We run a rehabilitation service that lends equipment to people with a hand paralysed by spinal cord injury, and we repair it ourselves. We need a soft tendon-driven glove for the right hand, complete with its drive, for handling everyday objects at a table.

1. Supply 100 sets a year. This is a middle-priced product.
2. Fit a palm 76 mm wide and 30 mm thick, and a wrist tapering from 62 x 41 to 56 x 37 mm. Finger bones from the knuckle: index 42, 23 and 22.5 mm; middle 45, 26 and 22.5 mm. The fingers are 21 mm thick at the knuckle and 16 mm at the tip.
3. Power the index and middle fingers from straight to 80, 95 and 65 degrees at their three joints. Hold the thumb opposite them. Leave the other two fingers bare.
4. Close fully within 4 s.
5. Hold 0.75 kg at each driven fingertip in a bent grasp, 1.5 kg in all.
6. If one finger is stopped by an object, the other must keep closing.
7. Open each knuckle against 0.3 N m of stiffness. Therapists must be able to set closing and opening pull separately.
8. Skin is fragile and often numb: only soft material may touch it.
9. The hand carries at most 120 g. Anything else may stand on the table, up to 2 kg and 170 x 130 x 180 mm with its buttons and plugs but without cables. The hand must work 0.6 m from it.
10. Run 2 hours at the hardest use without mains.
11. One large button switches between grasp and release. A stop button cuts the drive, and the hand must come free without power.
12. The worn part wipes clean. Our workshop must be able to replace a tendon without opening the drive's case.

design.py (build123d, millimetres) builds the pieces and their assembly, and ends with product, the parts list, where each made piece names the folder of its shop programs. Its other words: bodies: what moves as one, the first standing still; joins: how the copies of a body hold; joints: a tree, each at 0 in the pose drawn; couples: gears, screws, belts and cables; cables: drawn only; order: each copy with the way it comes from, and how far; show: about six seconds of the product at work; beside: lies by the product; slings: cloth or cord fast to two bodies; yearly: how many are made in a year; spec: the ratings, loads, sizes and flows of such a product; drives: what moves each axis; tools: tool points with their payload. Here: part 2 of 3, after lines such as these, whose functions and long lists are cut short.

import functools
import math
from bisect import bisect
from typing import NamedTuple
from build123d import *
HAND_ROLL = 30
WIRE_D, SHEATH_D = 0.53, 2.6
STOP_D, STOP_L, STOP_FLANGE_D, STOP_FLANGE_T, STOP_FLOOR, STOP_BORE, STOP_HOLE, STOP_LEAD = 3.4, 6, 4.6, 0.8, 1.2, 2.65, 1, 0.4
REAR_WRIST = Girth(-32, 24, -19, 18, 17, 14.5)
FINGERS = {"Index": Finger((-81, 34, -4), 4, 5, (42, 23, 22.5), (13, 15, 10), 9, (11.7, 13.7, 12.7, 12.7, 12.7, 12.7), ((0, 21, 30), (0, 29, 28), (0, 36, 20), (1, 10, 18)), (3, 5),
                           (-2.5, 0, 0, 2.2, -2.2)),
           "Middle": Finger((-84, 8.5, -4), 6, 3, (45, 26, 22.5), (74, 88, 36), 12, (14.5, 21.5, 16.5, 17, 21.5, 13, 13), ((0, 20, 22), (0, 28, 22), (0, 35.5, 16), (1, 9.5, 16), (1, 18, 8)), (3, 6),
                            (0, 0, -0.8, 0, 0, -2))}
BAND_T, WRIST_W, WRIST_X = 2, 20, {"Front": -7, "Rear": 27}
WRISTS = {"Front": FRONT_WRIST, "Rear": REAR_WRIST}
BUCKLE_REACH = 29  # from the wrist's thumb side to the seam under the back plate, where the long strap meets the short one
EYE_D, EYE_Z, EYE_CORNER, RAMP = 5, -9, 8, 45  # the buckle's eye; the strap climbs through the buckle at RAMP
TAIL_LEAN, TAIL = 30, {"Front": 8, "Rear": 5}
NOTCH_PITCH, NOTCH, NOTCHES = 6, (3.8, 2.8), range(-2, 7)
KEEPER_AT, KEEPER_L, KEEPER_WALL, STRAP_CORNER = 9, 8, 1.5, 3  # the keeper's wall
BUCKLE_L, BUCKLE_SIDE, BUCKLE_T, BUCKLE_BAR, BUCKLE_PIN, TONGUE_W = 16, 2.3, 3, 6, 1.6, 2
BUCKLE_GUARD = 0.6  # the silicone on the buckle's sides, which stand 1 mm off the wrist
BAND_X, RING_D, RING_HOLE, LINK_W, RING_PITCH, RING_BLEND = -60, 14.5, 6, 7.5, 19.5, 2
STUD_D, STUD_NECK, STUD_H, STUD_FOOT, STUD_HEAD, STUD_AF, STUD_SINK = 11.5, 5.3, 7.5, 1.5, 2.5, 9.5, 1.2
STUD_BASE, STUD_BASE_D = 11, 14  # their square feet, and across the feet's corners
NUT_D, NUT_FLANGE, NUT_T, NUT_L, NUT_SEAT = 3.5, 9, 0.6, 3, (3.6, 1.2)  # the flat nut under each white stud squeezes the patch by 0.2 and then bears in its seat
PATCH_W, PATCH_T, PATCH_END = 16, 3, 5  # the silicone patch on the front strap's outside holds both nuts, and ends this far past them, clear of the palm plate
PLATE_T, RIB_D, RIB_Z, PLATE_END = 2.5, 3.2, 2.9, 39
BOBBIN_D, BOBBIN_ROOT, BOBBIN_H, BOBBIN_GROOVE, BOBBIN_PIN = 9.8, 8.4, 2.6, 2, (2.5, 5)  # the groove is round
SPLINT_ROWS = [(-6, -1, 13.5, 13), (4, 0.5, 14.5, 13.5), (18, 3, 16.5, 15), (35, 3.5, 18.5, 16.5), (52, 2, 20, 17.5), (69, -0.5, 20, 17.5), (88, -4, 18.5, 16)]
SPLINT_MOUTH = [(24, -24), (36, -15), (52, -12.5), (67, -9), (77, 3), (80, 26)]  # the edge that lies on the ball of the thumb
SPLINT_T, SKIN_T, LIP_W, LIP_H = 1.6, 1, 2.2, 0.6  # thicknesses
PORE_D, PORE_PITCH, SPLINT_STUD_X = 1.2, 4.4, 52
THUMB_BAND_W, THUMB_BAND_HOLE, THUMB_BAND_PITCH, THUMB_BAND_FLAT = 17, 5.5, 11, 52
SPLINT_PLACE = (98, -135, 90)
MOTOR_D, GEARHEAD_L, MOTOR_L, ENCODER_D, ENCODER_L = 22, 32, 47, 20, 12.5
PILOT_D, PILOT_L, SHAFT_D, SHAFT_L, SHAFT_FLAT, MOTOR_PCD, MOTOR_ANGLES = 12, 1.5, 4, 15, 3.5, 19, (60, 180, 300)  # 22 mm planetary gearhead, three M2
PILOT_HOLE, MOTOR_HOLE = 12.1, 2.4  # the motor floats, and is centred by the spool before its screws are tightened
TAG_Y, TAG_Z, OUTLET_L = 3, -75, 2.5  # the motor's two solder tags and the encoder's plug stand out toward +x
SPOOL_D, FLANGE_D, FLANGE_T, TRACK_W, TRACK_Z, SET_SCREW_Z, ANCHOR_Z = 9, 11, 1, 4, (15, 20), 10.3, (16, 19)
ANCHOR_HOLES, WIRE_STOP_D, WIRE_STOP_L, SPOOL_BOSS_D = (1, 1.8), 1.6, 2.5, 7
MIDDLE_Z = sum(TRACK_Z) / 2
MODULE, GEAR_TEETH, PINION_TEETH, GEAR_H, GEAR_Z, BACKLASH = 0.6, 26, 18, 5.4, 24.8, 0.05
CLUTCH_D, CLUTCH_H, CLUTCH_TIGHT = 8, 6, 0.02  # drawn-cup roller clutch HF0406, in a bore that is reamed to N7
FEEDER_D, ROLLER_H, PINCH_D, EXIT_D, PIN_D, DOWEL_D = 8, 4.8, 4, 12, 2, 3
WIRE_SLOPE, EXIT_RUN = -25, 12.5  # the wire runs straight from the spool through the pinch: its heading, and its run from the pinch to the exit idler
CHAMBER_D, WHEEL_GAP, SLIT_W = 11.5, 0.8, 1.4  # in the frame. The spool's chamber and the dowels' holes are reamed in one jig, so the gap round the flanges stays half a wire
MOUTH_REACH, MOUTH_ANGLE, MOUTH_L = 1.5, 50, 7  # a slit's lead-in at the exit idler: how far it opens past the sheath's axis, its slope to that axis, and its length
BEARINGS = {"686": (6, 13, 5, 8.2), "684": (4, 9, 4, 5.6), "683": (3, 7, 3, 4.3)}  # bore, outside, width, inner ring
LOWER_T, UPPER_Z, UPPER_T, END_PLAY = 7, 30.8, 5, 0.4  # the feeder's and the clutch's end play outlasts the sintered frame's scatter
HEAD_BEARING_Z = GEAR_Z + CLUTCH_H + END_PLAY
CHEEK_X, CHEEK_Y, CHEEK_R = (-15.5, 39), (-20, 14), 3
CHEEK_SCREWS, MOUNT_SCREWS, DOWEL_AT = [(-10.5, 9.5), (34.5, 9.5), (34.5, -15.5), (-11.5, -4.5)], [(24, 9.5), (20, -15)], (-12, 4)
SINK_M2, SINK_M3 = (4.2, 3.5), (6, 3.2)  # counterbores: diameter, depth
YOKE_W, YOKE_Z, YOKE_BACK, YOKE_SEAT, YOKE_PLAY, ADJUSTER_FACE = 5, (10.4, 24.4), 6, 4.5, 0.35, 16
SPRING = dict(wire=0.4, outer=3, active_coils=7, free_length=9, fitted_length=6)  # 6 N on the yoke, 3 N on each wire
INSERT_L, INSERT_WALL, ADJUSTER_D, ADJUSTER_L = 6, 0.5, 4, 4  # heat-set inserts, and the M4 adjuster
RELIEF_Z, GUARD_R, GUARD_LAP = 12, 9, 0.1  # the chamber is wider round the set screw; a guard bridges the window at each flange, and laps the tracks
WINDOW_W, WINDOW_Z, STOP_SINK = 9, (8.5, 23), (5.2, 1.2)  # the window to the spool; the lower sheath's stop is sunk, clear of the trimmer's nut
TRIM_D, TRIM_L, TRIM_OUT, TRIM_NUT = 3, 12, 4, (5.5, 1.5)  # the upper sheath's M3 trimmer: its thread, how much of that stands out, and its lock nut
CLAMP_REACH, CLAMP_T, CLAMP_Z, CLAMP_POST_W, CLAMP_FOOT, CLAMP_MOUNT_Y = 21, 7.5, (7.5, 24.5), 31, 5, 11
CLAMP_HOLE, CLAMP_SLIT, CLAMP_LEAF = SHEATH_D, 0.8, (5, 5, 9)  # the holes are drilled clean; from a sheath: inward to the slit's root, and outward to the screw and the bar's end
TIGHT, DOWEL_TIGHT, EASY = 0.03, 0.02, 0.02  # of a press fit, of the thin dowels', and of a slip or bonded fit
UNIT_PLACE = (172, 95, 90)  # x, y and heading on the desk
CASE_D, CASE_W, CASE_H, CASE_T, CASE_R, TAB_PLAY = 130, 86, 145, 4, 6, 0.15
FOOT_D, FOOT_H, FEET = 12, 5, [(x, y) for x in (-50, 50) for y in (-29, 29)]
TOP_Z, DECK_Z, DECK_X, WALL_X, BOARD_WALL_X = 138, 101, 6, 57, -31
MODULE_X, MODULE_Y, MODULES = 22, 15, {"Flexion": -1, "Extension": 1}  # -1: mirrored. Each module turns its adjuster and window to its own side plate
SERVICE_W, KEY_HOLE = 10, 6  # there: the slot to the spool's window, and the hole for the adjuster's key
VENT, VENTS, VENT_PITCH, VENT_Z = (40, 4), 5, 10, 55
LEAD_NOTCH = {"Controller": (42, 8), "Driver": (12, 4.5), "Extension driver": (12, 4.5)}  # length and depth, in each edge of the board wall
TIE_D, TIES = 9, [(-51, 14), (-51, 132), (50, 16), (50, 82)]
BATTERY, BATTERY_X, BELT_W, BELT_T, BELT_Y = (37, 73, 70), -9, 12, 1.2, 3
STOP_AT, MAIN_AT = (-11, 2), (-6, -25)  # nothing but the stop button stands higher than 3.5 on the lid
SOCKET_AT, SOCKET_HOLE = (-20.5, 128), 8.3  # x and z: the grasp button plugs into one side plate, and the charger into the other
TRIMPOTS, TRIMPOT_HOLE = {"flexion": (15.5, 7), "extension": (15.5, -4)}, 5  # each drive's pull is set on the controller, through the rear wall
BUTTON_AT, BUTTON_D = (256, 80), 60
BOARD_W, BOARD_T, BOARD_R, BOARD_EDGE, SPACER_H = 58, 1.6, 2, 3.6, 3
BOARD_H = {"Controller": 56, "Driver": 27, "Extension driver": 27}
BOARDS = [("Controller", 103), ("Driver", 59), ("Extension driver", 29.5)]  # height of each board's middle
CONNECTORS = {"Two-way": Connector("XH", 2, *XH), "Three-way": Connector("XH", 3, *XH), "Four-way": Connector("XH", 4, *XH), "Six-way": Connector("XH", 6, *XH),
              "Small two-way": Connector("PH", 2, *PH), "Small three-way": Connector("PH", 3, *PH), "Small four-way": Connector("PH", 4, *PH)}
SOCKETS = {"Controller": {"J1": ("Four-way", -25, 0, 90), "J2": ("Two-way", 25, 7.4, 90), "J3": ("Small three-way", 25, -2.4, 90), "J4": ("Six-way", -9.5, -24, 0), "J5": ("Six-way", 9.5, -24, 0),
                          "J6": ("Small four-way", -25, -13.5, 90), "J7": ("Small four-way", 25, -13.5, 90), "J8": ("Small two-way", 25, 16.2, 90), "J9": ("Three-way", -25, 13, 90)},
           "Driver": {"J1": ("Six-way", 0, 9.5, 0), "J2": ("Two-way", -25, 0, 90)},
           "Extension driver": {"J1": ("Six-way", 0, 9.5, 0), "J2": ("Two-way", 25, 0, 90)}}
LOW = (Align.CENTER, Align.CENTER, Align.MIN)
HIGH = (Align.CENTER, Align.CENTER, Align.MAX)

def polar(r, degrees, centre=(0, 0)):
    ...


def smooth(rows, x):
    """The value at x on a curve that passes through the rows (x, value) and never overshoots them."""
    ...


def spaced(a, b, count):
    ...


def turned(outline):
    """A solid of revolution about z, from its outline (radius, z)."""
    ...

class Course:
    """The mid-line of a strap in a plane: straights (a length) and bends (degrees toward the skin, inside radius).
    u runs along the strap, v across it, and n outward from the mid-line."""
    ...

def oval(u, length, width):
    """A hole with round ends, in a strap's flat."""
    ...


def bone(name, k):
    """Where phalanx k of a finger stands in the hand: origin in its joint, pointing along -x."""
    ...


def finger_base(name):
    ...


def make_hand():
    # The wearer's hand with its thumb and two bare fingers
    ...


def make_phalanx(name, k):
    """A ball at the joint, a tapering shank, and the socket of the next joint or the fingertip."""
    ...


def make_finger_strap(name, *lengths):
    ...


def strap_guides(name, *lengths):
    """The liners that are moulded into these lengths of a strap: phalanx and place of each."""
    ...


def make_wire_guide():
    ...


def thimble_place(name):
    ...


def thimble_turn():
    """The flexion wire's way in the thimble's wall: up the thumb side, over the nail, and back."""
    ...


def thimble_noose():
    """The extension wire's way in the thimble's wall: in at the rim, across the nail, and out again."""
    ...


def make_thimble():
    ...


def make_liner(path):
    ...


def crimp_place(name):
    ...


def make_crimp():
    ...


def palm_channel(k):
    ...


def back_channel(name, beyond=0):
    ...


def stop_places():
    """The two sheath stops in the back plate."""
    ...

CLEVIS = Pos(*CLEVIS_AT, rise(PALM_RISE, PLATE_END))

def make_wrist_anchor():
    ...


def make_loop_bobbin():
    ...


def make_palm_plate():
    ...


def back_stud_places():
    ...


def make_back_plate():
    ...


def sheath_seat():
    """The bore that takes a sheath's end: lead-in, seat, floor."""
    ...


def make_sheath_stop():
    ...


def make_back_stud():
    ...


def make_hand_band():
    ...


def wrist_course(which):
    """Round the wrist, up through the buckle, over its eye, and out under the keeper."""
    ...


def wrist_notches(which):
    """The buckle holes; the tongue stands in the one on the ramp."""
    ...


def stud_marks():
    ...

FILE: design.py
def make_wrist_strap(which):
    course = wrist_course(which)
    with BuildPart() as strap:
        add(course.strip(WRIST_W))
        tip = course.frame(course.length)
        fillet([e for e in strap.edges() if abs(tip.to_local_coords(e.center()).X) < 0.01 and abs(e.length - BAND_T) < 0.01 and (e.center() - tip.origin).length < WRIST_W], STRAP_CORNER)
        for u in wrist_notches(which):
            add(course.punch(oval(u, *NOTCH)), mode=Mode.SUBTRACT)
    return strap.part


def buckle_place(which):
    """Origin in the buckle's pin."""
    return Pos(WRIST_X[which], WRISTS[which].y1 + EYE_D / 2, EYE_Z)


def keeper_place():
    """In the middle of the keeper, with x along the long strap's tail."""
    tail = Course(Plane.YZ, (EYE_D / 2 + BAND_T / 2, 0), -90, BAND_T, [(TAIL_LEAN, EYE_D / 2), KEEPER_AT])
    return tail.frame(tail.length).location


def make_buckle_strap():
    """The short strap from under the back plate to the buckle's eye, with the keeper for the long strap's tail."""
    drop, reach = EYE_Z - REAR_WRIST.z0, BUCKLE_REACH - 0.2
    course = Course(Plane.YZ, (BAND_T / 2 - EYE_D / 2, -0.5), -90, BAND_T, [drop - EYE_CORNER - 0.5, (90, EYE_CORNER), reach - EYE_CORNER])
    with BuildPart() as strap:
        add(course.strip(WRIST_W))
        Cylinder(EYE_D / 2, WRIST_W, rotation=(0, 90, 0))
        with Locations(keeper_place()):
            with Locations((0, 0, -0.3)):
                Box(KEEPER_L, WRIST_W + 2 * KEEPER_WALL + 0.2, BAND_T + 2 * KEEPER_WALL + 0.8)
            Box(KEEPER_L, WRIST_W + 0.2, BAND_T + 0.2, mode=Mode.SUBTRACT)
        Cylinder(BUCKLE_PIN / 2, WRIST_W, rotation=(0, 90, 0), mode=Mode.SUBTRACT)
        Box(TONGUE_W + 0.2, EYE_D + 1, EYE_D - 1, mode=Mode.SUBTRACT)
        Box(TONGUE_W + 0.2, EYE_D + 1, EYE_D, align=LOW, mode=Mode.SUBTRACT)
    return strap.part


def make_buckle():
    """A pin buckle for a 20 mm watch strap: frame, spring bar and tongue."""
    inner, outer = WRIST_W + 0.4, WRIST_W + 0.4 + 2 * BUCKLE_SIDE
    with BuildPart() as buckle:
        with BuildSketch(Plane.XZ):
            with BuildLine():
                Polyline((-outer / 2, BUCKLE_L - 2), (-outer / 2, -2), (-inner / 2, -2), (-inner / 2, BUCKLE_L - BUCKLE_BAR + 1))
                ThreePointArc((-inner / 2, BUCKLE_L - BUCKLE_BAR + 1), (0, BUCKLE_L - BUCKLE_BAR), (inner / 2, BUCKLE_L - BUCKLE_BAR + 1))
                Polyline((inner / 2, BUCKLE_L - BUCKLE_BAR + 1), (inner / 2, -2), (outer / 2, -2), (outer / 2, BUCKLE_L - 2))
                ThreePointArc((outer / 2, BUCKLE_L - 2), (0, BUCKLE_L), (-outer / 2, BUCKLE_L - 2))
            make_face()
        extrude(amount=BUCKLE_T / 2, both=True)
        fillet(buckle.faces().sort_by(Axis.Y)[-1].edges(), 0.8)
        with Locations((0, BAND_T - EYE_D / 2 + 0.05, 0)):  # the strap passes under the bar
            Box(inner, BUCKLE_T, 3 * BUCKLE_L, align=(Align.CENTER, Align.MAX, Align.CENTER), mode=Mode.SUBTRACT)
        Cylinder(BUCKLE_PIN / 2, inner + 1, rotation=(0, 90, 0))
        Cylinder(BUCKLE_PIN / 2 + 0.8, TONGUE_W, rotation=(0, 90, 0))
        with BuildSketch(Plane.YZ):
            with BuildLine():
                Polyline((-0.3, 0), (0.7, 0), (1.4, 5), (2.2, BUCKLE_L - BUCKLE_BAR), (2.1, BUCKLE_L - 2.5), (1.2, BUCKLE_L - 2.5), (1.2, BUCKLE_L - BUCKLE_BAR), (0.4, 5), close=True)
            make_face()
        extrude(amount=TONGUE_W / 2 - 0.1, both=True)
    return buckle.part


def buckle_guard_places(which):
    """Under the middle of each of the buckle's sides, with x toward the outside."""
    return [buckle_place(which) * Pos(side * (WRIST_W + 0.4 + BUCKLE_SIDE) / 2, -BUCKLE_T / 2, BUCKLE_L / 2 - 2) * Rot(0, 90 - 90 * side, 0) for side in (1, -1)]


def make_buckle_guard():
    """The silicone between the wrist and one side of the buckle, turned up round its outside."""
    half, t = BUCKLE_SIDE / 2, BUCKLE_GUARD
    with BuildPart() as guard:
        with BuildSketch():
            Polygon((-half, -t), (half + t, -t), (half + t, BUCKLE_T / 2), (half, BUCKLE_T / 2), (half, 0), (-half, 0), align=None)
        extrude(amount=BUCKLE_L / 2 + 0.75, both=True)
    return guard.part


def stud_places():
    """Origin on the outside of the front strap's patch."""
    return [Pos(WRIST_X["Front"], 0, 0) * wrist_course("Front").frame(u, 0, BAND_T / 2 + PATCH_T).location for u in stud_marks()]


def stud_outline():
    return [(1.1, NUT_SEAT[1]), (NUT_SEAT[0] / 2, NUT_SEAT[1]), (NUT_SEAT[0] / 2, 0), (STUD_BASE_D / 2, 0), (STUD_BASE_D / 2, STUD_FOOT), (STUD_NECK / 2, STUD_FOOT),
            (STUD_NECK / 2, STUD_H - STUD_HEAD), (STUD_D / 2, STUD_H - STUD_HEAD), (STUD_D / 2, STUD_H), (2, STUD_H), (2, STUD_H - STUD_SINK), (1.1, STUD_H - STUD_SINK)]


def make_white_stud():
    with BuildPart() as stud:
        add(turned(stud_outline()))
        with BuildSketch(Plane.XY.offset(STUD_H - STUD_HEAD)):
            Circle(STUD_D)
            RegularPolygon(STUD_AF / 2, 6, major_radius=False, mode=Mode.SUBTRACT)
        extrude(amount=STUD_HEAD, mode=Mode.SUBTRACT)
        with BuildSketch():
            Circle(STUD_BASE_D)
            Rectangle(STUD_BASE, STUD_BASE, mode=Mode.SUBTRACT)
        extrude(amount=STUD_FOOT, mode=Mode.SUBTRACT)
    return stud.part


def stud_nut_outline():
    return [(1, -NUT_T), (NUT_FLANGE / 2 - 0.3, -NUT_T), (NUT_FLANGE / 2, 0.3 - NUT_T), (NUT_FLANGE / 2, 0), (NUT_D / 2, 0), (NUT_D / 2, NUT_L), (1, NUT_L)]


def make_stud_nut():
    return turned(stud_nut_outline())


def make_stud_patch():
    """Bonded on the outside of the front strap, which so lies between the nuts and the skin."""
    course, marks = wrist_course("Front"), stud_marks()
    nut = turned([(0, -NUT_T), *stud_nut_outline()[1:-1], (0, NUT_L)])
    with BuildPart() as patch:
        add(course.strip(PATCH_W, min(marks) - PATCH_END, max(marks) + PATCH_END, (1, 1 + 2 * PATCH_T / BAND_T)))
        for u in marks:
            add(course.frame(u, 0, PATCH_T - BAND_T / 2).location * nut, mode=Mode.SUBTRACT)
    return patch.part


# ---------------------------------------------------------------- thumb splint
@functools.cache
def splint_body(under):
    """The splint's form, this far under its outside."""
    return Solid.make_loft([Wire([Edge.make_ellipse(w - under, h - under, Plane((x, y, h), x_dir=(0, 1, 0), z_dir=(1, 0, 0)))]) for x, y, w, h in SPLINT_ROWS])


def splint_trim(inset):
    """What is kept of the form, between the open tip and the mouth."""
    mouth = Edge.make_spline([Vector(x, y) for x, y in SPLINT_MOUTH])
    edge = [mouth @ t + Vector(0, 0, 1).cross(mouth % t) * inset for t in spaced(0, 1, 12)]
    with BuildPart() as trim:
        with BuildSketch():
            with BuildLine():
                Spline(*edge)
                Polyline(edge[-1], (inset, edge[-1].Y), (inset, edge[0].Y), edge[0])
            make_face()
        extrude(amount=50, both=True)
    return trim.part


def splint_size(x):
    """Centre, half width and height at x."""
    y, w, h = (smooth([(r[0], r[i]) for r in SPLINT_ROWS], x) for i in (1, 2, 3))
    return y, w, 2 * h


def make_thumb_splint():
    # Sintered nylon in the form of a perforated sheet that is shaped on the thumb
    y, _, top = splint_size(SPLINT_STUD_X)
    pores = [(x, splint_size(x)[0] + v) for i in range(14) for j in range(-3, 4)
             if abs(v := (j + i % 2 / 2) * PORE_PITCH) < 0.62 * splint_size(x := 8 + i * PORE_PITCH)[1]]
    mouth = Edge.make_spline([Vector(*p) for p in SPLINT_MOUTH])
    pores = [p for p in pores if mouth.distance_to(Vector(*p)) > LIP_W + 2.5 and math.dist(p, (SPLINT_STUD_X, y)) > 5 and p[1] > -9]
    with BuildPart() as splint:
        add(splint_body(0))
        with Locations((SPLINT_STUD_X, y, top - SPLINT_T / 2)):  # the thumb band buttons on here
            Cylinder(THUMB_BAND_HOLE / 2 - 0.1, SPLINT_T / 2 + BAND_T + 0.2, align=LOW)
        with Locations((SPLINT_STUD_X, y, top + BAND_T + 0.2)):
            Cylinder(THUMB_BAND_HOLE / 2 + 1.5, 1.2, align=LOW)
        add(splint_body(SPLINT_T), mode=Mode.SUBTRACT)
        add(splint_trim(LIP_W), mode=Mode.INTERSECT)
        with Locations(*[(x, v, top / 2) for x, v in pores]):
            Cylinder(PORE_D / 2, top, align=LOW, mode=Mode.SUBTRACT)
    return splint.part


def make_splint_skin():
    """The silicone between splint and thumb, with a lip round each rim."""
    with BuildPart() as shell:
        add(splint_trim(LIP_W))
        add(splint_body(SPLINT_T), mode=Mode.SUBTRACT)
    with BuildPart() as skin:
        add(splint_body(-LIP_H))
        add(splint_trim(0), mode=Mode.INTERSECT)
        add(shell.part, mode=Mode.SUBTRACT)
        add(splint_body(SPLINT_T + SKIN_T), mode=Mode.SUBTRACT)
    return skin.part


@functools.cache
def thumb_band_course():
    y, _, top = splint_size(SPLINT_STUD_X)
    slope, radii = 60, (19, 12)
    fall = top + LIP_H - (sum(radii) + BAND_T) * (1 - math.cos(math.radians(slope)))
    steps = [THUMB_BAND_W / 2 + 5, (slope, radii[0]), fall / math.sin(math.radians(slope)), (-slope, radii[1]), THUMB_BAND_FLAT]
    return Course(Plane((SPLINT_STUD_X, 0, 0), x_dir=(0, -1, 0), z_dir=(-1, 0, 0)), (-y - THUMB_BAND_W / 2, top + BAND_T / 2), 0, BAND_T, steps)


def thumb_band_holes():
    return [THUMB_BAND_W / 2, *(thumb_band_course().length - THUMB_BAND_W / 2 - 2 - k * THUMB_BAND_PITCH for k in range(7))]


def make_thumb_band():
    course = thumb_band_course()
    with BuildPart() as band:
        add(course.strip(THUMB_BAND_W))
        ends = [course.point(u, v * THUMB_BAND_W / 2) for u in (0, course.length) for v in (1, -1)]
        fillet([e for e in band.edges() if any((e.center() - p).length < 0.01 for p in ends)], 2 * STRAP_CORNER)
        for u in thumb_band_holes():
            add(course.punch(oval(u, THUMB_BAND_HOLE, THUMB_BAND_HOLE)), mode=Mode.SUBTRACT)
    return band.part


# ---------------------------------------------------------------- drive module: spool, feeder and idlers
SPOOL_WIRE_R, FEEDER_WIRE_R = (SPOOL_D + WIRE_D) / 2, (FEEDER_D + WIRE_D) / 2
GEAR_CENTRES = MODULE * (GEAR_TEETH + PINION_TEETH) / 2
FEEDER_ANGLE = WIRE_SLOPE + math.degrees(math.asin((SPOOL_WIRE_R + FEEDER_WIRE_R) / GEAR_CENTRES))  # the wire only touches the feeder, which so bears the pinch alone
FEEDER_AT = polar(GEAR_CENTRES, FEEDER_ANGLE)
PINCH_AT = polar(FEEDER_D / 2 + WIRE_D + PINCH_D / 2, WIRE_SLOPE - 90, FEEDER_AT)
EXIT_AT = polar((EXIT_D + WIRE_D) / 2, WIRE_SLOPE + 90, polar(EXIT_RUN, WIRE_SLOPE, polar(FEEDER_WIRE_R, WIRE_SLOPE - 90, FEEDER_AT)))
EXIT_Y = EXIT_AT[1] - (EXIT_D + WIRE_D) / 2
YOKE = Pos(*PINCH_AT) * Rot(0, 0, WIRE_SLOPE - 90)  # origin in the pinch idlers' pin, +x away from the feeder
MOTOR_SCREWS = [polar(MOTOR_PCD / 2, a) for a in MOTOR_ANGLES]
DOWELS = [DOWEL_AT, EXIT_AT]
# Bearing seats in each cheek: place, bearing, the hole that leaves a shoulder for its outer ring, and how far the bearing is sunk.
SEATS = {"Lower": [((0, 0), "686", PILOT_HOLE, 0), (FEEDER_AT, "683", 5.5, 0)], "Upper": [((0, 0), "684", 7.5, HEAD_BEARING_Z - UPPER_Z), (FEEDER_AT, "683", 5.5, 0)]}


def make_gearmotor():
    with BuildPart() as motor:
        Cylinder(MOTOR_D / 2, GEARHEAD_L + MOTOR_L, align=HIGH)
        with Locations((0, 0, -GEARHEAD_L)):
            Torus(MOTOR_D / 2, 0.3, mode=Mode.SUBTRACT)
        Cylinder(PILOT_D / 2 - EASY, PILOT_L, align=LOW)
        with Locations((0, 0, -GEARHEAD_L - MOTOR_L)):
            Cylinder(ENCODER_D / 2, ENCODER_L, align=HIGH)
            with Locations((ENCODER_D / 2, 0, -ENCODER_L / 2)):
                Box(2 * OUTLET_L, 8, 4)
        with Locations(*[(MOTOR_D / 2, y, TAG_Z) for y in (-TAG_Y, TAG_Y)]):
            Box(2 * OUTLET_L, 0.5, 2)
        with Locations(*MOTOR_SCREWS):
            Cylinder(1, 5, align=HIGH, mode=Mode.SUBTRACT)
        with Locations((0, 0, -8)):
            Cylinder(SHAFT_D / 2 + EASY, 12, align=LOW, mode=Mode.SUBTRACT)
    return motor.part


def make_gearmotor_shaft():
    with BuildPart() as shaft:
        with Locations((0, 0, -8)):
            Cylinder(SHAFT_D / 2 - EASY / 2, SHAFT_L + 8, align=LOW)
        chamfer(shaft.edges().sort_by(Axis.Z)[-1], 0.3)
        with Locations((SHAFT_D / 2 - SHAFT_FLAT, 0, LOWER_T)):
            Box(2, SHAFT_D, SHAFT_L, align=(Align.MAX, Align.CENTER, Align.MIN), mode=Mode.SUBTRACT)
    return shaft.part


SPOOL_SEAT = SHAFT_L + 0.5  # the bore slips on the motor's shaft up to here, and is tight on the spool pin above


def spool_profile():
    """The twin spool's outside, from its journal up."""
    bore, _, width, _ = BEARINGS["686"]
    foot, journal, flange, core = LOWER_T - width, (bore - EASY) / 2, FLANGE_D / 2, SPOOL_D / 2
    profile = [(journal - 0.3, foot), (journal, foot + 0.3), (journal, LOWER_T), (3.8, LOWER_T), (3.8, LOWER_T + 0.5), (flange, LOWER_T + 0.5)]
    for z in TRACK_Z:
        profile += [(flange, z - TRACK_W / 2), (core, z - TRACK_W / 2), (core, z + TRACK_W / 2), (flange, z + TRACK_W / 2)]
    top = TRACK_Z[1] + TRACK_W / 2 + FLANGE_T
    return profile + [(flange, top), (SPOOL_BOSS_D / 2, top), (SPOOL_BOSS_D / 2, GEAR_Z)]


def make_spool():
    profile, tight = spool_profile(), (SHAFT_D - TIGHT) / 2
    with BuildPart() as spool:
        add(turned([*profile, (tight + 0.3, GEAR_Z), (tight, GEAR_Z - 0.3), (tight, SPOOL_SEAT), (SHAFT_D / 2, SPOOL_SEAT), (SHAFT_D / 2, profile[0][1])]))
        with Locations((0, 0, SET_SCREW_Z)):  # M3, onto the shaft's flat
            Cylinder(1.5, FLANGE_D, rotation=(0, -90, 0), align=LOW, mode=Mode.SUBTRACT)
        with Locations(*[(0, 0, z) for z in ANCHOR_Z]):  # each wire goes in by the small hole, takes its stop outside the large one, and is drawn back
            for way, d in zip((-1, 1), ANCHOR_HOLES):
                Cylinder(d / 2, FLANGE_D, rotation=(90 * way, 0, 0), align=LOW, mode=Mode.SUBTRACT)
    return spool.part


def wire_stop_place(z):
    """In the spool's bore, against its wall."""
    return Pos(0, math.sqrt((SHAFT_D - TIGHT) ** 2 - WIRE_STOP_D ** 2) / 2, z) * Rot(90, 0, 0)


def make_wound_wire():
    with BuildPart() as turns:
        with Locations(*[(0, 0, k * 0.9 * WIRE_D) for k in range(-3, 1)]):
            Torus(SPOOL_WIRE_R, WIRE_D / 2)
    return turns.part


def make_ring(outside, bore, height):
    with BuildPart() as ring:
        Cylinder(outside / 2, height, align=LOW)
        Cylinder(bore / 2, height, align=LOW, mode=Mode.SUBTRACT)
    return ring.part


def make_inner_ring(size):
    bore, _, width, ring = BEARINGS[size]
    return make_ring(ring, bore, width)


def make_outer_ring(size):
    _, outside, width, ring = BEARINGS[size]
    with BuildPart() as race:
        add(make_ring(outside, ring + 0.4, width))
        chamfer(race.edges().filter_by(GeomType.CIRCLE).group_by(SortBy.RADIUS)[-1], 0.15)
    return race.part


def toothed(teeth):
    """Involute teeth of 20 degrees, one of them on +x."""
    pitch = MODULE * teeth / 2
    base, tip, root = pitch * math.cos(math.radians(20)), pitch + MODULE, pitch - 1.25 * MODULE
    involute = lambda r: math.tan(a := math.acos(min(base / r, 1))) - a
    half = lambda r: math.degrees((math.pi * MODULE / 2 - BACKLASH) / (2 * pitch) + involute(pitch) - involute(r))
    radii = [root, *spaced(max(base, root + 0.1), tip, 5)]
    flank = [(r, -half(r)) for r in radii] + [(r, half(r)) for r in radii[::-1]]
    with BuildSketch() as wheel:
        Polygon(*[polar(r, a + 360 * k / teeth) for k in range(teeth) for r, a in flank], align=None)
    return wheel.sketch


GEAR_BORE, PINION_HUB = CLUTCH_D - CLUTCH_TIGHT, (6, GEAR_Z - TRACK_Z[1] - ROLLER_H / 2)


def make_gear():
    with BuildPart() as gear:
        extrude(toothed(GEAR_TEETH), GEAR_H)
        add(turned([(0, 0), (GEAR_BORE / 2, 0), (GEAR_BORE / 2, GEAR_H - 0.3), (GEAR_BORE / 2 + 0.3, GEAR_H), (0, GEAR_H)]), mode=Mode.SUBTRACT)
    return gear.part


def make_clutch():
    """Its bore is the circle of its sprung rollers, which bear on the spool pin. It is pressed in flush with the gear's underside."""
    return make_ring(CLUTCH_D, SHAFT_D - EASY, CLUTCH_H)


def make_pinion():
    bore = (SHAFT_D - TIGHT) / 2
    with BuildPart() as pinion:
        extrude(toothed(PINION_TEETH), GEAR_H)
        Cylinder(PINION_HUB[0] / 2, PINION_HUB[1], align=HIGH)
        add(turned([(0, -PINION_HUB[1]), (bore + 0.3, -PINION_HUB[1]), (bore, 0.3 - PINION_HUB[1]), (bore, GEAR_H), (0, GEAR_H)]), mode=Mode.SUBTRACT)
    return pinion.part


def feeder_shaft_profile():
    bore, _, width, _ = BEARINGS["683"]
    r, seat, collar = (bore - EASY) / 2, SHAFT_D / 2, TRACK_Z[0] - ROLLER_H / 2
    return [(r - 0.3, LOWER_T - width), (r, LOWER_T - width + 0.3), (r, LOWER_T), (seat, LOWER_T), (seat, LOWER_T + 0.6), (2.5, LOWER_T + 0.6), (2.5, collar), (seat, collar),
            (seat, UPPER_Z - END_PLAY - 0.2), (seat - 0.2, UPPER_Z - END_PLAY), (r, UPPER_Z - END_PLAY), (r, UPPER_Z + width - 0.3), (r - 0.3, UPPER_Z + width)]


def make_feeder_shaft():
    # Knurled under the rollers and the pinion; the knurl is left smooth here
    profile = feeder_shaft_profile()
    return turned([(0, profile[0][1]), *profile, (0, profile[-1][1])])


FEEDER_BORE, PINCH_BORE, EXIT_BORE, FEEDER_H = SHAFT_D - 0.1, PIN_D + 0.03, DOWEL_D + 0.03, (TRACK_Z[1] - TRACK_Z[0] + ROLLER_H) / 2
IDLER_ROOM = 2 * FEEDER_H + 0.4


def roller_outline(d, bore, height):
    return [(bore / 2, 0), (d / 2 - 0.2, 0), (d / 2, 0.2), (d / 2, height - 0.2), (d / 2 - 0.2, height), (bore / 2, height)]


def make_feeder_roller():
    return turned(roller_outline(FEEDER_D, FEEDER_BORE, FEEDER_H))


def make_pinch_idler():
    return turned(roller_outline(PINCH_D, PINCH_BORE, ROLLER_H))


def make_exit_idler():
    return turned(roller_outline(EXIT_D, EXIT_BORE, ROLLER_H))


def make_idler_yoke():
    height = YOKE_Z[1] - YOKE_Z[0]
    with BuildPart() as yoke:
        with BuildSketch(Plane.XY.offset(YOKE_Z[0])):
            Rectangle(YOKE_BACK, YOKE_W, align=(Align.MIN, Align.CENTER))
            Circle(YOKE_W / 2)
            Circle((PIN_D + EASY) / 2, mode=Mode.SUBTRACT)  # drilled clean, and the pin is bonded in
        extrude(amount=height)
        with Locations((0, 0, MIDDLE_Z)):
            Box(PINCH_D + 1.2, YOKE_W + 1, IDLER_ROOM, mode=Mode.SUBTRACT)
        with Locations((YOKE_SEAT, 0, MIDDLE_Z)):
            Cylinder(SPRING["outer"] / 2 + 0.15, YOKE_BACK, rotation=(0, 90, 0), align=LOW, mode=Mode.SUBTRACT)
    return yoke.part


def make_idler_spring():
    return make_ring(SPRING["outer"], SPRING["outer"] - 2 * SPRING["wire"], SPRING["fitted_length"])


def cheek_outline():
    """Cheeks and frame share it; one corner is cut square to the idler springs."""
    (x0, x1), (y0, y1) = CHEEK_X, CHEEK_Y
    x, y = polar(ADJUSTER_FACE, WIRE_SLOPE - 90, PINCH_AT)
    slope = math.tan(math.radians(WIRE_SLOPE))
    with BuildSketch() as outline:
        Polygon((x0, y + (x0 - x) * slope), (x + (y0 - y) / slope, y0), (x1, y0), (x1, y1), (x0, y1), align=None)
        fillet(outline.vertices(), CHEEK_R)
    return outline.sketch


def bearing_seat(size, through, sunk, depth):
    """From a cheek's inner face downward: lead-in, seat, shoulder."""
    _, outside, width, _ = BEARINGS[size]
    r = (outside + EASY) / 2
    return turned([(0, 0), (r + 0.3, 0), (r, -0.3), (r, -width - sunk), (through / 2, -width - sunk), (through / 2, -depth), (0, -depth)])


def make_lower_cheek(hand):
    with BuildPart() as cheek:
        extrude(cheek_outline(), LOWER_T)
        for at, *seat in SEATS["Lower"]:
            add(Pos(*at, LOWER_T) * bearing_seat(*seat, LOWER_T), mode=Mode.SUBTRACT)
        with Locations(Plane.XY.offset(LOWER_T)):
            with Locations(*MOTOR_SCREWS):
                CounterBoreHole(MOTOR_HOLE / 2, SINK_M2[0] / 2, SINK_M2[1])
            with Locations(*CHEEK_SCREWS, *MOUNT_SCREWS):
                Hole(1.5)  # M3
            with Locations(*DOWELS):
                Hole((DOWEL_D - DOWEL_TIGHT) / 2)
        if hand < 0:
            mirror(about=Plane.XZ, mode=Mode.REPLACE)
    return cheek.part

def make_upper_cheek(hand):
    with BuildPart() as cheek:
        extrude(cheek_outline(), UPPER_T)
        for at, *seat in SEATS["Upper"]:
            add(Pos(*at) * Rot(180, 0, 0) * bearing_seat(*seat, UPPER_T), mode=Mode.SUBTRACT)
        with Locations(Plane.XY.offset(UPPER_T)):
            with Locations(*CHEEK_SCREWS):
                CounterBoreHole(1.7, SINK_M3[0] / 2, SINK_M3[1])
            with Locations(*DOWELS):
                Hole((DOWEL_D + EASY) / 2)
        if hand < 0:
            mirror(about=Plane.XZ, mode=Mode.REPLACE)
    return cheek.part


FRONT_WALL_T = CHEEK_X[1] - EXIT_AT[0] - EXIT_D / 2 - 0.5


def make_module_frame(hand):
    """Between the cheeks: close chambers for spool and feeder, the gears' recess, the yoke's slot, the exit idlers' pocket and the sheath seats."""
    wire = Pos(*polar(SPOOL_WIRE_R, WIRE_SLOPE + 90)) * Rot(0, 0, WIRE_SLOPE)
    with BuildPart() as frame:
        with BuildSketch(Plane.XY.offset(LOWER_T)) as plan:
            add(cheek_outline())
            Circle(CHAMBER_D / 2, mode=Mode.SUBTRACT)
            with Locations(FEEDER_AT):
                Circle(FEEDER_D / 2 + WHEEL_GAP, mode=Mode.SUBTRACT)
            with Locations(YOKE * Pos(-2, 0)):
                Rectangle(9, YOKE_W + 2 * YOKE_PLAY, mode=Mode.SUBTRACT)
            with Locations(*CHEEK_SCREWS):
                Circle(1.7, mode=Mode.SUBTRACT)
            with Locations(*DOWELS):
                Circle((DOWEL_D + EASY) / 2, mode=Mode.SUBTRACT)
        extrude(plan.sketch, UPPER_Z - LOWER_T)
        add(turned([(0, 0), (FLANGE_D / 2 + WHEEL_GAP, 0), (FLANGE_D / 2 + WHEEL_GAP, RELIEF_Z - 0.6), (CHAMBER_D / 2 - 0.05, RELIEF_Z), (0, RELIEF_Z)]), mode=Mode.SUBTRACT)
        for at, teeth in (((0, 0), GEAR_TEETH), (FEEDER_AT, PINION_TEETH)):
            with Locations((*at, GEAR_Z - WHEEL_GAP)):
                Cylinder(MODULE * (teeth + 2) / 2 + WHEEL_GAP, UPPER_Z, align=LOW, mode=Mode.SUBTRACT)
        with Locations(YOKE * Pos(0, 0, sum(YOKE_Z) / 2)):
            Box(YOKE_BACK + 2 * YOKE_PLAY, YOKE_W + 2 * YOKE_PLAY, YOKE_Z[1] - YOKE_Z[0] + 2 * YOKE_PLAY, align=(Align.MIN, Align.CENTER, Align.CENTER), mode=Mode.SUBTRACT)
        # A wire that is pushed in at its sheath seat is led round the spool by the chamber's wall. Its end, its stop and the set screw are reached by this window.
        openings = [(GUARD_R, *WINDOW_Z), (0, WINDOW_Z[0], RELIEF_Z), *((0, z - TRACK_W / 2 + GUARD_LAP, z + TRACK_W / 2 - GUARD_LAP) for z in TRACK_Z)]
        for start, z0, z1 in openings:
            with Locations(Rot(0, 0, WIRE_SLOPE - 90) * Pos(start, 0, z0)):
                Box(ADJUSTER_FACE - start, WINDOW_W, z1 - z0, align=(Align.MIN, Align.CENTER, Align.MIN), mode=Mode.SUBTRACT)
        with BuildSketch(Plane.XY.offset(MIDDLE_Z)) as pocket:
            with Locations(EXIT_AT):
                Circle(EXIT_D / 2 + 0.5)
                Rectangle(EXIT_D + 1, -2 * CHEEK_Y[0], align=(Align.CENTER, Align.MAX))
        extrude(pocket.sketch, IDLER_ROOM / 2, both=True, mode=Mode.SUBTRACT)
        with Locations(YOKE * Pos(ADJUSTER_FACE, 0, MIDDLE_Z) * Rot(0, 90, 0)):  # for the adjuster's insert and the spring
            CounterBoreHole(ADJUSTER_D / 2 + 0.1, ADJUSTER_D / 2 + INSERT_WALL, INSERT_L, ADJUSTER_FACE - YOKE_BACK)
        with Locations(*[wire * Pos(0, 0, z) for z in TRACK_Z]):  # each wire's slit through the two partitions
            Box(GEAR_CENTRES + EXIT_RUN - EXIT_D / 2, SLIT_W, TRACK_W, align=(Align.MIN, Align.CENTER, Align.CENTER), mode=Mode.SUBTRACT)
        with BuildSketch(*[Plane.XY.offset(z) for z in TRACK_Z]) as mouths:  # they turn a wire's end from the sheath's axis into its slit
            with Locations((pocket.sketch.bounding_box().min.X, EXIT_Y - MOUTH_REACH)):
                Polygon((0, 0), (0, MOUTH_L / 2), polar(MOUTH_L, 180 - MOUTH_ANGLE), align=None)
        extrude(mouths.sketch, TRACK_W / 2, both=True, mode=Mode.SUBTRACT)
        with Locations(Pos(CHEEK_X[1], EXIT_Y, TRACK_Z[0]) * Rot(0, 90, 0)):  # drilled clean, and the stop is bonded in
            CounterBoreHole((STOP_D + EASY) / 2, STOP_SINK[0] / 2, STOP_SINK[1], FRONT_WALL_T + 1)
        with Locations(Pos(CHEEK_X[1], EXIT_Y, TRACK_Z[1]) * Rot(0, 90, 0)):  # for the trimmer's insert
            CounterBoreHole(TRIM_D / 2 + 0.2, TRIM_D / 2 + INSERT_WALL, INSERT_L, FRONT_WALL_T + 1)
        with Locations(Pos(CHEEK_X[1], MODULE_Y - CLAMP_MOUNT_Y, MIDDLE_Z) * Rot(0, 90, 0)):  # for the sheath clamp's insert
            CounterBoreHole(1.7, 1.5 + INSERT_WALL, INSERT_L, INSERT_L + 0.7)
        if hand < 0:
            mirror(about=Plane.XZ, mode=Mode.REPLACE)
    return frame.part


def make_sheath_trimmer():
    """A Bowden adjuster: origin where its thread meets its knurled head."""
    top = STOP_L + STOP_FLANGE_T
    return turned([(STOP_HOLE / 2, -TRIM_L), (TRIM_D / 2, -TRIM_L), (TRIM_D / 2, 0), (STOP_FLANGE_D / 2, 0), (STOP_FLANGE_D / 2, top), *sheath_seat()])


SHEATH_Y = MODULE_Y - EXIT_Y  # from the unit's middle
CLAMP_SCREWS = [(CLAMP_REACH - CLAMP_T / 2, side * (SHEATH_Y + CLAMP_LEAF[1])) for side in (1, -1)]


def make_sheath_clamp():
    """A post on the fronts of both frames, and a bar beyond the trimmers. Each end of the bar is slit through its two sheath holes, and one screw draws both slits shut."""
    bar, (z0, z1), (root, screw, end) = CLAMP_REACH - CLAMP_T, CLAMP_Z, CLAMP_LEAF
    with BuildPart() as clamp:
        with BuildSketch(Plane.XY.offset(z0)) as plan:
            Rectangle(CLAMP_REACH, CLAMP_POST_W, align=(Align.MIN, Align.CENTER))
            with Locations((bar + CLAMP_T / 2, 0)):
                RectangleRounded(CLAMP_T, 2 * (SHEATH_Y + end), 2)
            with Locations((bar / 2 + 1, 0)):
                RectangleRounded(bar - 5, 2 * CLAMP_MOUNT_Y - SINK_M3[0] - 4, 2, mode=Mode.SUBTRACT)
        extrude(plan.sketch, z1 - z0)
        for side in (1, -1):
            for z in TRACK_Z:
                with Locations((bar + CLAMP_T / 2, side * (SHEATH_Y + (end + 1 - root) / 2), z)):
                    Box(CLAMP_T, root + end + 1, CLAMP_SLIT, mode=Mode.SUBTRACT)
                with Locations(Pos(CLAMP_REACH, side * SHEATH_Y, z) * Rot(0, 90, 0)):
                    CounterSinkHole(CLAMP_HOLE / 2, CLAMP_HOLE / 2 + STOP_LEAD, CLAMP_T, 90)
            with Locations(Pos(CLAMP_REACH, side * CLAMP_MOUNT_Y, MIDDLE_Z) * Rot(0, 90, 0)):
                CounterBoreHole(1.7, SINK_M3[0] / 2, CLAMP_REACH - CLAMP_FOOT, CLAMP_REACH)
        with Locations(*[Pos(*at, z0) * Rot(180, 0, 0) for at in CLAMP_SCREWS]):  # for the inserts
            CounterBoreHole(1.7, 1.5 + INSERT_WALL, INSERT_L, z1 - z0)
    return clamp.part


# ---------------------------------------------------------------- case
INSIDE_W = CASE_W - 2 * CASE_T
WALL_Z = (FOOT_H + CASE_T, TOP_Z)


class Panel(NamedTuple):
    """A plate between the two sides. It is drawn flat: x runs along x or z of the unit, y across it."""
    upright: bool
    level: float  # where its first face lies
    span: tuple
    tabs: tuple  # from, to


PANELS = {"Base plate": Panel(False, FOOT_H, (-WALL_X - CASE_T, WALL_X + CASE_T), ((-45, -25), (25, 45))),
          "Top plate": Panel(False, TOP_Z, (-WALL_X - CASE_T, WALL_X + CASE_T), ((-45, -35), (25, 45))),
          "Motor deck": Panel(False, DECK_Z - CASE_T, (DECK_X, WALL_X + CASE_T), ((12, 24), (38, 50))),
          "Front wall": Panel(True, WALL_X + CASE_T, (WALL_Z[0], DECK_Z - CASE_T), ((25, 40), (70, 85))),  # above it the modules close the front
          "Board wall": Panel(True, BOARD_WALL_X, WALL_Z, ((38, 50), (70, 78), (126, 132))),
          "Rear wall": Panel(True, -WALL_X, WALL_Z, ((25, 45), (105, 125)))}


def panel_place(name):
    p = PANELS[name]
    return Pos(p.level, 0, 0) * Rot(0, -90, 0) if p.upright else Pos(0, 0, p.level)


def board_holes(kind):
    return [(x * (BOARD_W / 2 - BOARD_EDGE), y * (BOARD_H[kind] / 2 - BOARD_EDGE)) for x in (-1, 1) for y in (-1, 1)]


def board_wall_holes():
    return [(z + y, -x) for kind, z in BOARDS for x, y in board_holes(kind)]


def panel_sketch(name):
    """A plate's outline and openings, as the laser cuts them."""
    p = PANELS[name]
    with BuildSketch() as plate:
        with Locations((sum(p.span) / 2, 0)):
            Rectangle(p.span[1] - p.span[0] - 2 * TAB_PLAY * p.upright, INSIDE_W - 2 * TAB_PLAY)
        for a, b in p.tabs:
            with Locations(((a + b) / 2, 0)):
                Rectangle(b - a, CASE_W)
        if name == "Base plate":
            with Locations(*[(BATTERY_X + side * (BATTERY[0] + 3) / 2, BELT_Y) for side in (-1, 1)]):
                SlotOverall(BELT_W + 4, 3, rotation=90, mode=Mode.SUBTRACT)
        if name == "Top plate":
            for at, d in ((STOP_AT, 16.3), (MAIN_AT, 12.3)):
                with Locations(at):
                    Circle(d / 2, mode=Mode.SUBTRACT)
        if name == "Motor deck":
            for hand in MODULES.values():
                with Locations((MODULE_X, -hand * MODULE_Y)):
                    Circle(MOTOR_D / 2 + 0.5, mode=Mode.SUBTRACT)
                    with Locations((MOTOR_D / 2, 0)):  # the motor's tags pass here
                        RectangleRounded(2 * OUTLET_L + 1.5, 10, 1, mode=Mode.SUBTRACT)
                    with Locations(*[(x, hand * y) for x, y in MOUNT_SCREWS]):
                        Circle(1.8, mode=Mode.SUBTRACT)
        if name in ("Front wall", "Rear wall"):
            with Locations((VENT_Z, 0)), GridLocations(0, VENT_PITCH, 1, VENTS):
                SlotOverall(*VENT, mode=Mode.SUBTRACT)
        if name == "Rear wall":
            with Locations(*[(BOARDS[0][1] + y, -x) for x, y in TRIMPOTS.values()]):
                Circle(TRIMPOT_HOLE / 2, mode=Mode.SUBTRACT)
        if name == "Board wall":
            with Locations(*board_wall_holes()):
                Circle(1.7, mode=Mode.SUBTRACT)
            for z, length, depth in ((z, *LEAD_NOTCH[kind]) for kind, z in BOARDS):
                with Locations((z, -INSIDE_W / 2), (z, INSIDE_W / 2)):  # the leads pass at its edges
                    RectangleRounded(length, 2 * depth, 2, mode=Mode.SUBTRACT)
    return plate.sketch


def make_panel(name):
    with BuildPart() as plate:
        extrude(panel_sketch(name), CASE_T)
    return plate.part


def through_side(at):
    """Where a key that points at this place in a module, along the adjuster, passes the side plate."""
    return MODULE_X + at[0] + ((CASE_W - CASE_T) / 2 - MODULE_Y + at[1]) * math.tan(math.radians(WIRE_SLOPE))


def side_sketch():
    with BuildSketch() as side:
        with Locations((0, (CASE_H + FOOT_H - CASE_T) / 2)):
            RectangleRounded(CASE_D, CASE_H - FOOT_H + CASE_T, CASE_R)
        for p in PANELS.values():
            for a, b in p.tabs:
                with Locations((p.level - CASE_T / 2, (a + b) / 2) if p.upright else ((a + b) / 2, p.level + CASE_T / 2)):
                    Rectangle(b - a + 2 * TAB_PLAY, CASE_T + 2 * TAB_PLAY, rotation=90 * p.upright, mode=Mode.SUBTRACT)
        with Locations(*TIES):
            Circle(2.25, mode=Mode.SUBTRACT)
        with Locations(SOCKET_AT):
            Circle(SOCKET_HOLE / 2, mode=Mode.SUBTRACT)
        with Locations((through_side(PINCH_AT), DECK_Z + MIDDLE_Z)):
            Circle(KEY_HOLE / 2, mode=Mode.SUBTRACT)
        with Locations((through_side((0, 0)) - 1.5, DECK_Z + sum(WINDOW_Z) / 2)):
            SlotOverall(WINDOW_Z[1] - WINDOW_Z[0] + 3, SERVICE_W, rotation=90, mode=Mode.SUBTRACT)
    return side.sketch


def make_side_plate():
    with BuildPart() as side:
        extrude(side_sketch(), CASE_T)
    return side.part


TIE_THREAD, TIE_DRILLED = 10, 13


def make_tie_bar():
    r, point = TIE_D / 2, TIE_DRILLED + 1
    end = [(0, point), (1.65, TIE_DRILLED), (1.65, TIE_THREAD), (2, TIE_THREAD), (2, 0), (r - 0.3, 0), (r, 0.3)]  # M4
    return turned(end + [(radius, INSIDE_W - z) for radius, z in end[::-1]])


def make_board(kind):
    with BuildPart() as board:
        with BuildSketch():
            RectangleRounded(BOARD_W, BOARD_H[kind], BOARD_R)
            with Locations(*board_holes(kind)):
                Circle(1.6, mode=Mode.SUBTRACT)
        extrude(amount=BOARD_T)
    return board.part


def board_place(k):
    return Plane((BOARD_WALL_X - CASE_T - SPACER_H, 0, BOARDS[k][1]), x_dir=(0, -1, 0), z_dir=(-1, 0, 0)).location


def socket_place(k, ref):
    _, x, y, heading = SOCKETS[BOARDS[k][0]][ref]
    return board_place(k) * Pos(x, y, BOARD_T) * Rot(0, 0, heading)


# ---------------------------------------------------------------- bought parts
def make_screw(d, length, head_d, head_h, key, domed=False):
    with BuildPart() as screw:
        head = [(head_d / 2, 0.15 * head_h), (0.42 * head_d, 0.55 * head_h), (0.26 * head_d, head_h)] if domed else [(head_d / 2, 0.9 * head_h), (0.46 * head_d, head_h)]
        add(turned([(0, -length), (0.38 * d, -length), (d / 2, 0.12 * d - length), (d / 2, 0), (head_d / 2, 0), *head, (0, head_h)]))
        with BuildSketch(Plane.XY.offset(head_h)):
            RegularPolygon(key / 2, 6, major_radius=False)
        extrude(amount=-0.55 * head_h, mode=Mode.SUBTRACT)
    return screw.part


def make_set_screw(d, length, key):
    with BuildPart() as screw:
        add(turned([(0, -length), (0.38 * d, -length), (d / 2, 0.12 * d - length), (d / 2, 0), (0, 0)]))
        with BuildSketch():
            RegularPolygon(key / 2, 6, major_radius=False)
        extrude(amount=-1.5, mode=Mode.SUBTRACT)
    return screw.part


def make_insert(d):
    return turned([(d / 2, 0), (d / 2, -INSERT_L), (d / 2 + INSERT_WALL, -INSERT_L), (d / 2 + INSERT_WALL, 0)])


def make_dowel(d, length):
    with BuildPart() as dowel:
        Cylinder(d / 2, length, align=LOW)
        chamfer(dowel.edges().filter_by(GeomType.CIRCLE), d / 10)
    return dowel.part


def make_nut(d, across, height):
    with BuildPart() as nut:
        with BuildSketch():
            RegularPolygon(across / 2, 6, major_radius=False)
            Circle(d / 2, mode=Mode.SUBTRACT)
        extrude(amount=height)
    return nut.part


def make_foot():
    return turned([(0, 0), (0, -FOOT_H), (FOOT_D / 2 - 1, -FOOT_H), (FOOT_D / 2, 0)])


def make_battery():
    with BuildPart() as pack:
        with BuildSketch():
            RectangleRounded(*BATTERY[:2], 9)
        extrude(amount=BATTERY[2])
        fillet(pack.faces().filter_by(Axis.Z).edges(), 1)
    return pack.part


def make_battery_strap():
    length, height = BATTERY[0], BATTERY[2] + CASE_T
    with BuildPart() as strap:
        with BuildSketch(Plane.XZ):
            with Locations((0, height / 2 - CASE_T)):
                RectangleRounded(length + 2 * BELT_T, height + 2 * BELT_T, 1 + BELT_T)
                RectangleRounded(length, height, 1, mode=Mode.SUBTRACT)
        extrude(amount=BELT_W / 2, both=True)
    return strap.part


def with_tags(body, z, spread):
    """A panel part with its two solder tags."""
    with BuildPart() as part:
        add(body)
        with Locations((0, -spread, z), (0, spread, z)):
            Box(2.8, 0.6, 5, align=HIGH)
    return part.part


def make_stop_button():
    return with_tags(turned([(0, -24), (7.5, -24), (7.5, -11), (8, -11), (8, 0), (10, 0), (10, 4), (6, 4), (6, 9), (14, 11), (14.5, 15), (11, 17.5), (0, 18.5)]), -24, 4)


def make_main_switch():
    return with_tags(turned([(0, -16), (5.4, -16), (5.4, -10), (6, -10), (6, 0), (7, 0), (7, 0.8), (6, 1.5), (4.3, 1.5), (4.3, 3.5), (0, 3.5)]), -16, 3)


def make_charge_socket():
    return turned([(0, -13), (3.25, -13), (3.25, -8), (4, -8), (4, 0), (5, 0), (5, 2), (2.85, 2), (2.85, -7), (1.05, -7), (1.05, 1), (0, 1)])


def make_button_jack():
    return with_tags(turned([(0, -16), (3.5, -16), (3.5, -8), (4, -8), (4, 0), (5, 0), (5, 2), (1.75, 2), (1.75, -13), (0, -13)]), -16, 1.5)


def make_button_plug():
    return turned([(0, -12), (1.2, -12), (1.75, -11), (1.75, 2), (4, 2), (4, 18), (2, 24), (0, 24)])


def make_grasp_button():
    r = BUTTON_D / 2
    return turned([(0, 0), (r - 3, 0), (r - 3, 8), (r, 8), (r, 13), (r - 3, 17), (r / 2, 19.5), (0, 20)])


def make_socket(kind):
    c = CONNECTORS[kind]
    row = (c.ways - 1) * c.pitch
    with BuildPart() as socket:
        Box(row + c.ends, c.width, c.socket_h, align=LOW)
        with Locations((0, 0, 2)):
            Box(row + c.ends - 1.6, c.width - 1.6, c.socket_h, align=LOW, mode=Mode.SUBTRACT)
            with Locations(*[(x, -c.width / 2) for x in (-row / 2, row / 2)]):  # keyways
                Box(1.2, 2, c.socket_h, align=LOW, mode=Mode.SUBTRACT)
    return socket.part


def make_plug(kind):
    c = CONNECTORS[kind]
    row = (c.ways - 1) * c.pitch
    with BuildPart() as plug:
        with Locations((0, 0, 2)):
            Box(row + c.ends - 1.6, c.width - 1.6, c.plug_h - 2, align=LOW)
            with Locations(*[(x, 0.7 - c.width / 2) for x in (-row / 2, row / 2)]):
                Box(1, 1, c.socket_h - 2, align=LOW)
        with Locations((0, 0, c.plug_h)):
            Box(row + c.ends, c.width - 0.3, 1, align=HIGH)
    return plug.part


# ---------------------------------------------------------------- where it all stands
class Drive(NamedTuple):
    """A module in the unit; hand is -1 on the mirrored one."""
    place: Location
    hand: int

    def at(self, xy=(0, 0), z=0, heading=0):
        return self.place * Pos(xy[0], self.hand * xy[1], z) * Rot(0, 0, self.hand * heading)

    def rotor(self, z=0):
        """The spool is turned so that its small anchor holes face the wire's side."""
        return self.at(z=z, heading=90 - 90 * self.hand)

    def yoke(self, x=0, z=0):
        return self.at(PINCH_AT, z, WIRE_SLOPE - 90) * Pos(x, 0, 0)

    def seat(self, track, out):
        """At a track's sheath seat, this far out from the module's front, with z along the sheath."""
        return self.at((CHEEK_X[1] + out, EXIT_Y), TRACK_Z[track]) * Rot(0, 90, 0)


HAND_LIFT = max(g.r0 + BAND_T - (Rot(HAND_ROLL, 0, 0) * Pos(0, g.y0 + g.r0, g.z0 + g.r0)).position.Z for g in WRISTS.values())
HAND = Pos(0, 0, HAND_LIFT) * Rot(HAND_ROLL, 0, 0)
SPLINT = Pos(*SPLINT_PLACE[:2], LIP_H) * Rot(0, 0, SPLINT_PLACE[2])
UNIT = Pos(*UNIT_PLACE[:2]) * Rot(0, 0, UNIT_PLACE[2])
DRIVES = FLEXION, EXTENSION = [Drive(UNIT * Pos(MODULE_X, -hand * MODULE_Y, DECK_Z), hand) for hand in MODULES.values()]
TOP = UNIT * Pos(0, 0, TOP_Z + CASE_T)
CLAMP = UNIT * Pos(MODULE_X + CHEEK_X[1], 0, DECK_Z)
CLAMP_MOUNTS = [CLAMP * Pos(0, -m.hand * CLAMP_MOUNT_Y, MIDDLE_Z) * Rot(0, 90, 0) for m in DRIVES]
JACK, CHARGER = (UNIT * Pos(SOCKET_AT[0], way * CASE_W / 2, SOCKET_AT[1]) * Rot(-90 * way, 0, 0) for way in (-1, 1))
PARTS = ("knuckle", "middle joint", "end joint")
LENGTHS = ("root", "span", "tip")
GUIDES = [(name, length, k, place) for name in FINGERS for length in range(3) for k, place in strap_guides(name, length)]
FITTED = {kind: [(k, ref) for k, (board, _) in enumerate(BOARDS) for ref, fit in SOCKETS[board].items() if fit[0] == kind] for kind in CONNECTORS}
BOARD_SCREWS = [UNIT * board_place(k) * Pos(*at) for k, (kind, _) in enumerate(BOARDS) for at in board_holes(kind)]

if __name__ == "__main__":
    guide, thimble, thimble_liner, crimp, stop = make_wire_guide(), make_thimble(), make_liner(thimble_turn()), make_crimp(), make_sheath_stop()
    buckle_strap, buckle, white_stud, stud_nut, back_stud = make_buckle_strap(), make_buckle(), make_white_stud(), make_stud_nut(), make_back_stud()
    motor, motor_shaft, spool, turns, gear, pinion = make_gearmotor(), make_gearmotor_shaft(), make_spool(), make_wound_wire(), make_gear(), make_pinion()
    yoke, side, noose_liner = make_idler_yoke(), make_side_plate(), make_liner(thimble_noose())
    stud_screw, motor_screw, tie_screw = make_screw(2, 8, 3.8, 2, 1.5), make_screw(2, 6, 3.8, 2, 1.5), make_screw(4, 12, 7.6, 2.2, 2.5, True)
    button_screw, board_screw = (make_screw(3, length, 5.7, 1.65, 2, True) for length in (10, 12))
    assembly = Compound(children=[
        HAND * make_hand(),  # Wearer's hand-1
        HAND * bone("Index", 0) * make_phalanx("Index", 0),  # Index first phalanx-1
        HAND * bone("Index", 1) * make_phalanx("Index", 1),  # Index second phalanx-1
        HAND * bone("Middle", 0) * make_phalanx("Middle", 0),  # Middle first phalanx-1
        HAND * bone("Middle", 1) * make_phalanx("Middle", 1),  # Middle second phalanx-1
        *[HAND * bone(name, 2) * make_phalanx("Index", 2) for name in FINGERS],  # Fingertip
        HAND * finger_base("Index") * make_finger_strap("Index", 0),  # Index strap root-1
        HAND * finger_base("Index") * make_finger_strap("Index", 1),  # Index strap span-1
        HAND * finger_base("Index") * make_finger_strap("Index", 2),  # Index strap tip-1
        HAND * finger_base("Middle") * make_finger_strap("Middle", 0),  # Middle strap root-1
        HAND * finger_base("Middle") * make_finger_strap("Middle", 1),  # Middle strap span-1
        HAND * finger_base("Middle") * make_finger_strap("Middle", 2),  # Middle strap tip-1
        *[HAND * finger_base(name) * place * guide for name, _, _, place in GUIDES],  # Wire guide
        *[HAND * thimble_place(name) * thimble for name in FINGERS],  # Thimble
        *[HAND * thimble_place(name) * thimble_liner for name in FINGERS],  # Thimble liner
        *[HAND * thimble_place(name) * noose_liner for name in FINGERS],  # Noose liner
        *[HAND * crimp_place(name) * crimp for name in FINGERS],  # Crimp sleeve
        HAND * make_palm_plate(),  # Palm plate-1
        HAND * make_liner(palm_channel(0)),  # Palm liner A-1
        HAND * make_liner(palm_channel(1)),  # Palm liner B-1
        HAND * make_liner(palm_channel(2)),  # Palm liner C-1
        HAND * make_liner(palm_channel(3)),  # Palm liner D-1
        HAND * CLEVIS * make_wrist_anchor(),  # Wrist anchor-1
        HAND * CLEVIS * Pos(0, 0, RIB_Z) * make_loop_bobbin(),  # Loop bobbin-1
        HAND * CLEVIS * make_dowel(*BOBBIN_PIN),  # Bobbin pin-1
        HAND * make_back_plate(),  # Back plate-1
        HAND * make_liner(back_channel("Index")),  # Index back liner-1
        HAND * make_liner(back_channel("Middle")),  # Middle back liner-1
        *[HAND * place * stop for place in stop_places()],  # Sheath stop
        *[HAND * place * back_stud for place in back_stud_places()],  # Back stud
        HAND * Pos(BAND_X, 0, 0) * make_hand_band(),  # Hand band-1
        HAND * Pos(WRIST_X["Front"], 0, 0) * make_wrist_strap("Front"),  # Front wrist strap-1
        HAND * Pos(WRIST_X["Rear"], 0, 0) * make_wrist_strap("Rear"),  # Rear wrist strap-1
        HAND * Pos(WRIST_X["Front"], 0, 0) * make_stud_patch(),  # Stud patch-1
        *[HAND * buckle_place(which) * buckle_strap for which in WRISTS],  # Buckle strap
        *[HAND * buckle_place(which) * buckle for which in WRISTS],  # Buckle
        *[HAND * place * make_buckle_guard() for which in WRISTS for place in buckle_guard_places(which)],  # Buckle guard
        *[HAND * place * white_stud for place in stud_places()],  # White stud
        *[HAND * place * Pos(0, 0, -BAND_T) * stud_nut for place in stud_places()],  # Stud nut
        *[HAND * place * Pos(0, 0, STUD_H - STUD_SINK) * stud_screw for place in stud_places()],  # Stud screw
        SPLINT * make_thumb_splint(),  # Thumb splint-1
        SPLINT * make_splint_skin(),  # Splint skin-1
        SPLINT * make_thumb_band(),  # Thumb band-1
        *[m.at() * motor for m in DRIVES],  # Gearmotor
        *[m.rotor() * motor_shaft for m in DRIVES],  # Gearmotor shaft
        FLEXION.at() * make_lower_cheek(-1),  # Mirrored lower cheek-1
        FLEXION.at(z=UPPER_Z) * make_upper_cheek(-1),  # Mirrored upper cheek-1
        FLEXION.at() * make_module_frame(-1),  # Mirrored module frame-1
        EXTENSION.at() * make_lower_cheek(1),  # Lower cheek-1
        EXTENSION.at(z=UPPER_Z) * make_upper_cheek(1),  # Upper cheek-1
        EXTENSION.at() * make_module_frame(1),  # Module frame-1
        *[m.at(at, LOWER_T - SINK_M2[1]) * motor_screw for m in DRIVES for at in MOTOR_SCREWS],  # Motor screw
        *[m.at(at, UPPER_Z + UPPER_T - SINK_M3[1]) * make_screw(3, 30, 5.5, 3, 2.5) for m in DRIVES for at in CHEEK_SCREWS],  # Cheek screw
        *[m.at(at, 2) * make_dowel(DOWEL_D, 32) for m in DRIVES for at in DOWELS],  # Cheek dowel
        *[m.at(z=LOWER_T - 5) * make_outer_ring("686") for m in DRIVES],  # Spool foot bearing outer
        *[m.at(z=LOWER_T - 5) * make_inner_ring("686") for m in DRIVES],  # Spool foot bearing inner
        *[m.at(z=HEAD_BEARING_Z) * make_outer_ring("684") for m in DRIVES],  # Spool head bearing outer
        *[m.at(z=HEAD_BEARING_Z) * make_inner_ring("684") for m in DRIVES],  # Spool head bearing inner
        *[m.at(FEEDER_AT, z) * make_outer_ring("683") for m in DRIVES for z in (LOWER_T - 3, UPPER_Z)],  # Feeder bearing outer
        *[m.at(FEEDER_AT, z) * make_inner_ring("683") for m in DRIVES for z in (LOWER_T - 3, UPPER_Z)],  # Feeder bearing inner
        *[m.rotor() * spool for m in DRIVES],  # Twin spool
        *[m.rotor(SET_SCREW_Z) * Pos(SHAFT_D / 2 - SHAFT_FLAT - 4, 0, 0) * Rot(0, -90, 0) * make_set_screw(3, 4, 1.5) for m in DRIVES],  # Spool set screw
        *[m.at(z=ANCHOR_Z[1] + 1) * make_dowel(SHAFT_D, 16) for m in DRIVES],  # Spool pin
        *[m.rotor() * wire_stop_place(z) * make_ring(WIRE_STOP_D, WIRE_D, WIRE_STOP_L) for m in DRIVES for z in ANCHOR_Z],  # Wire stop
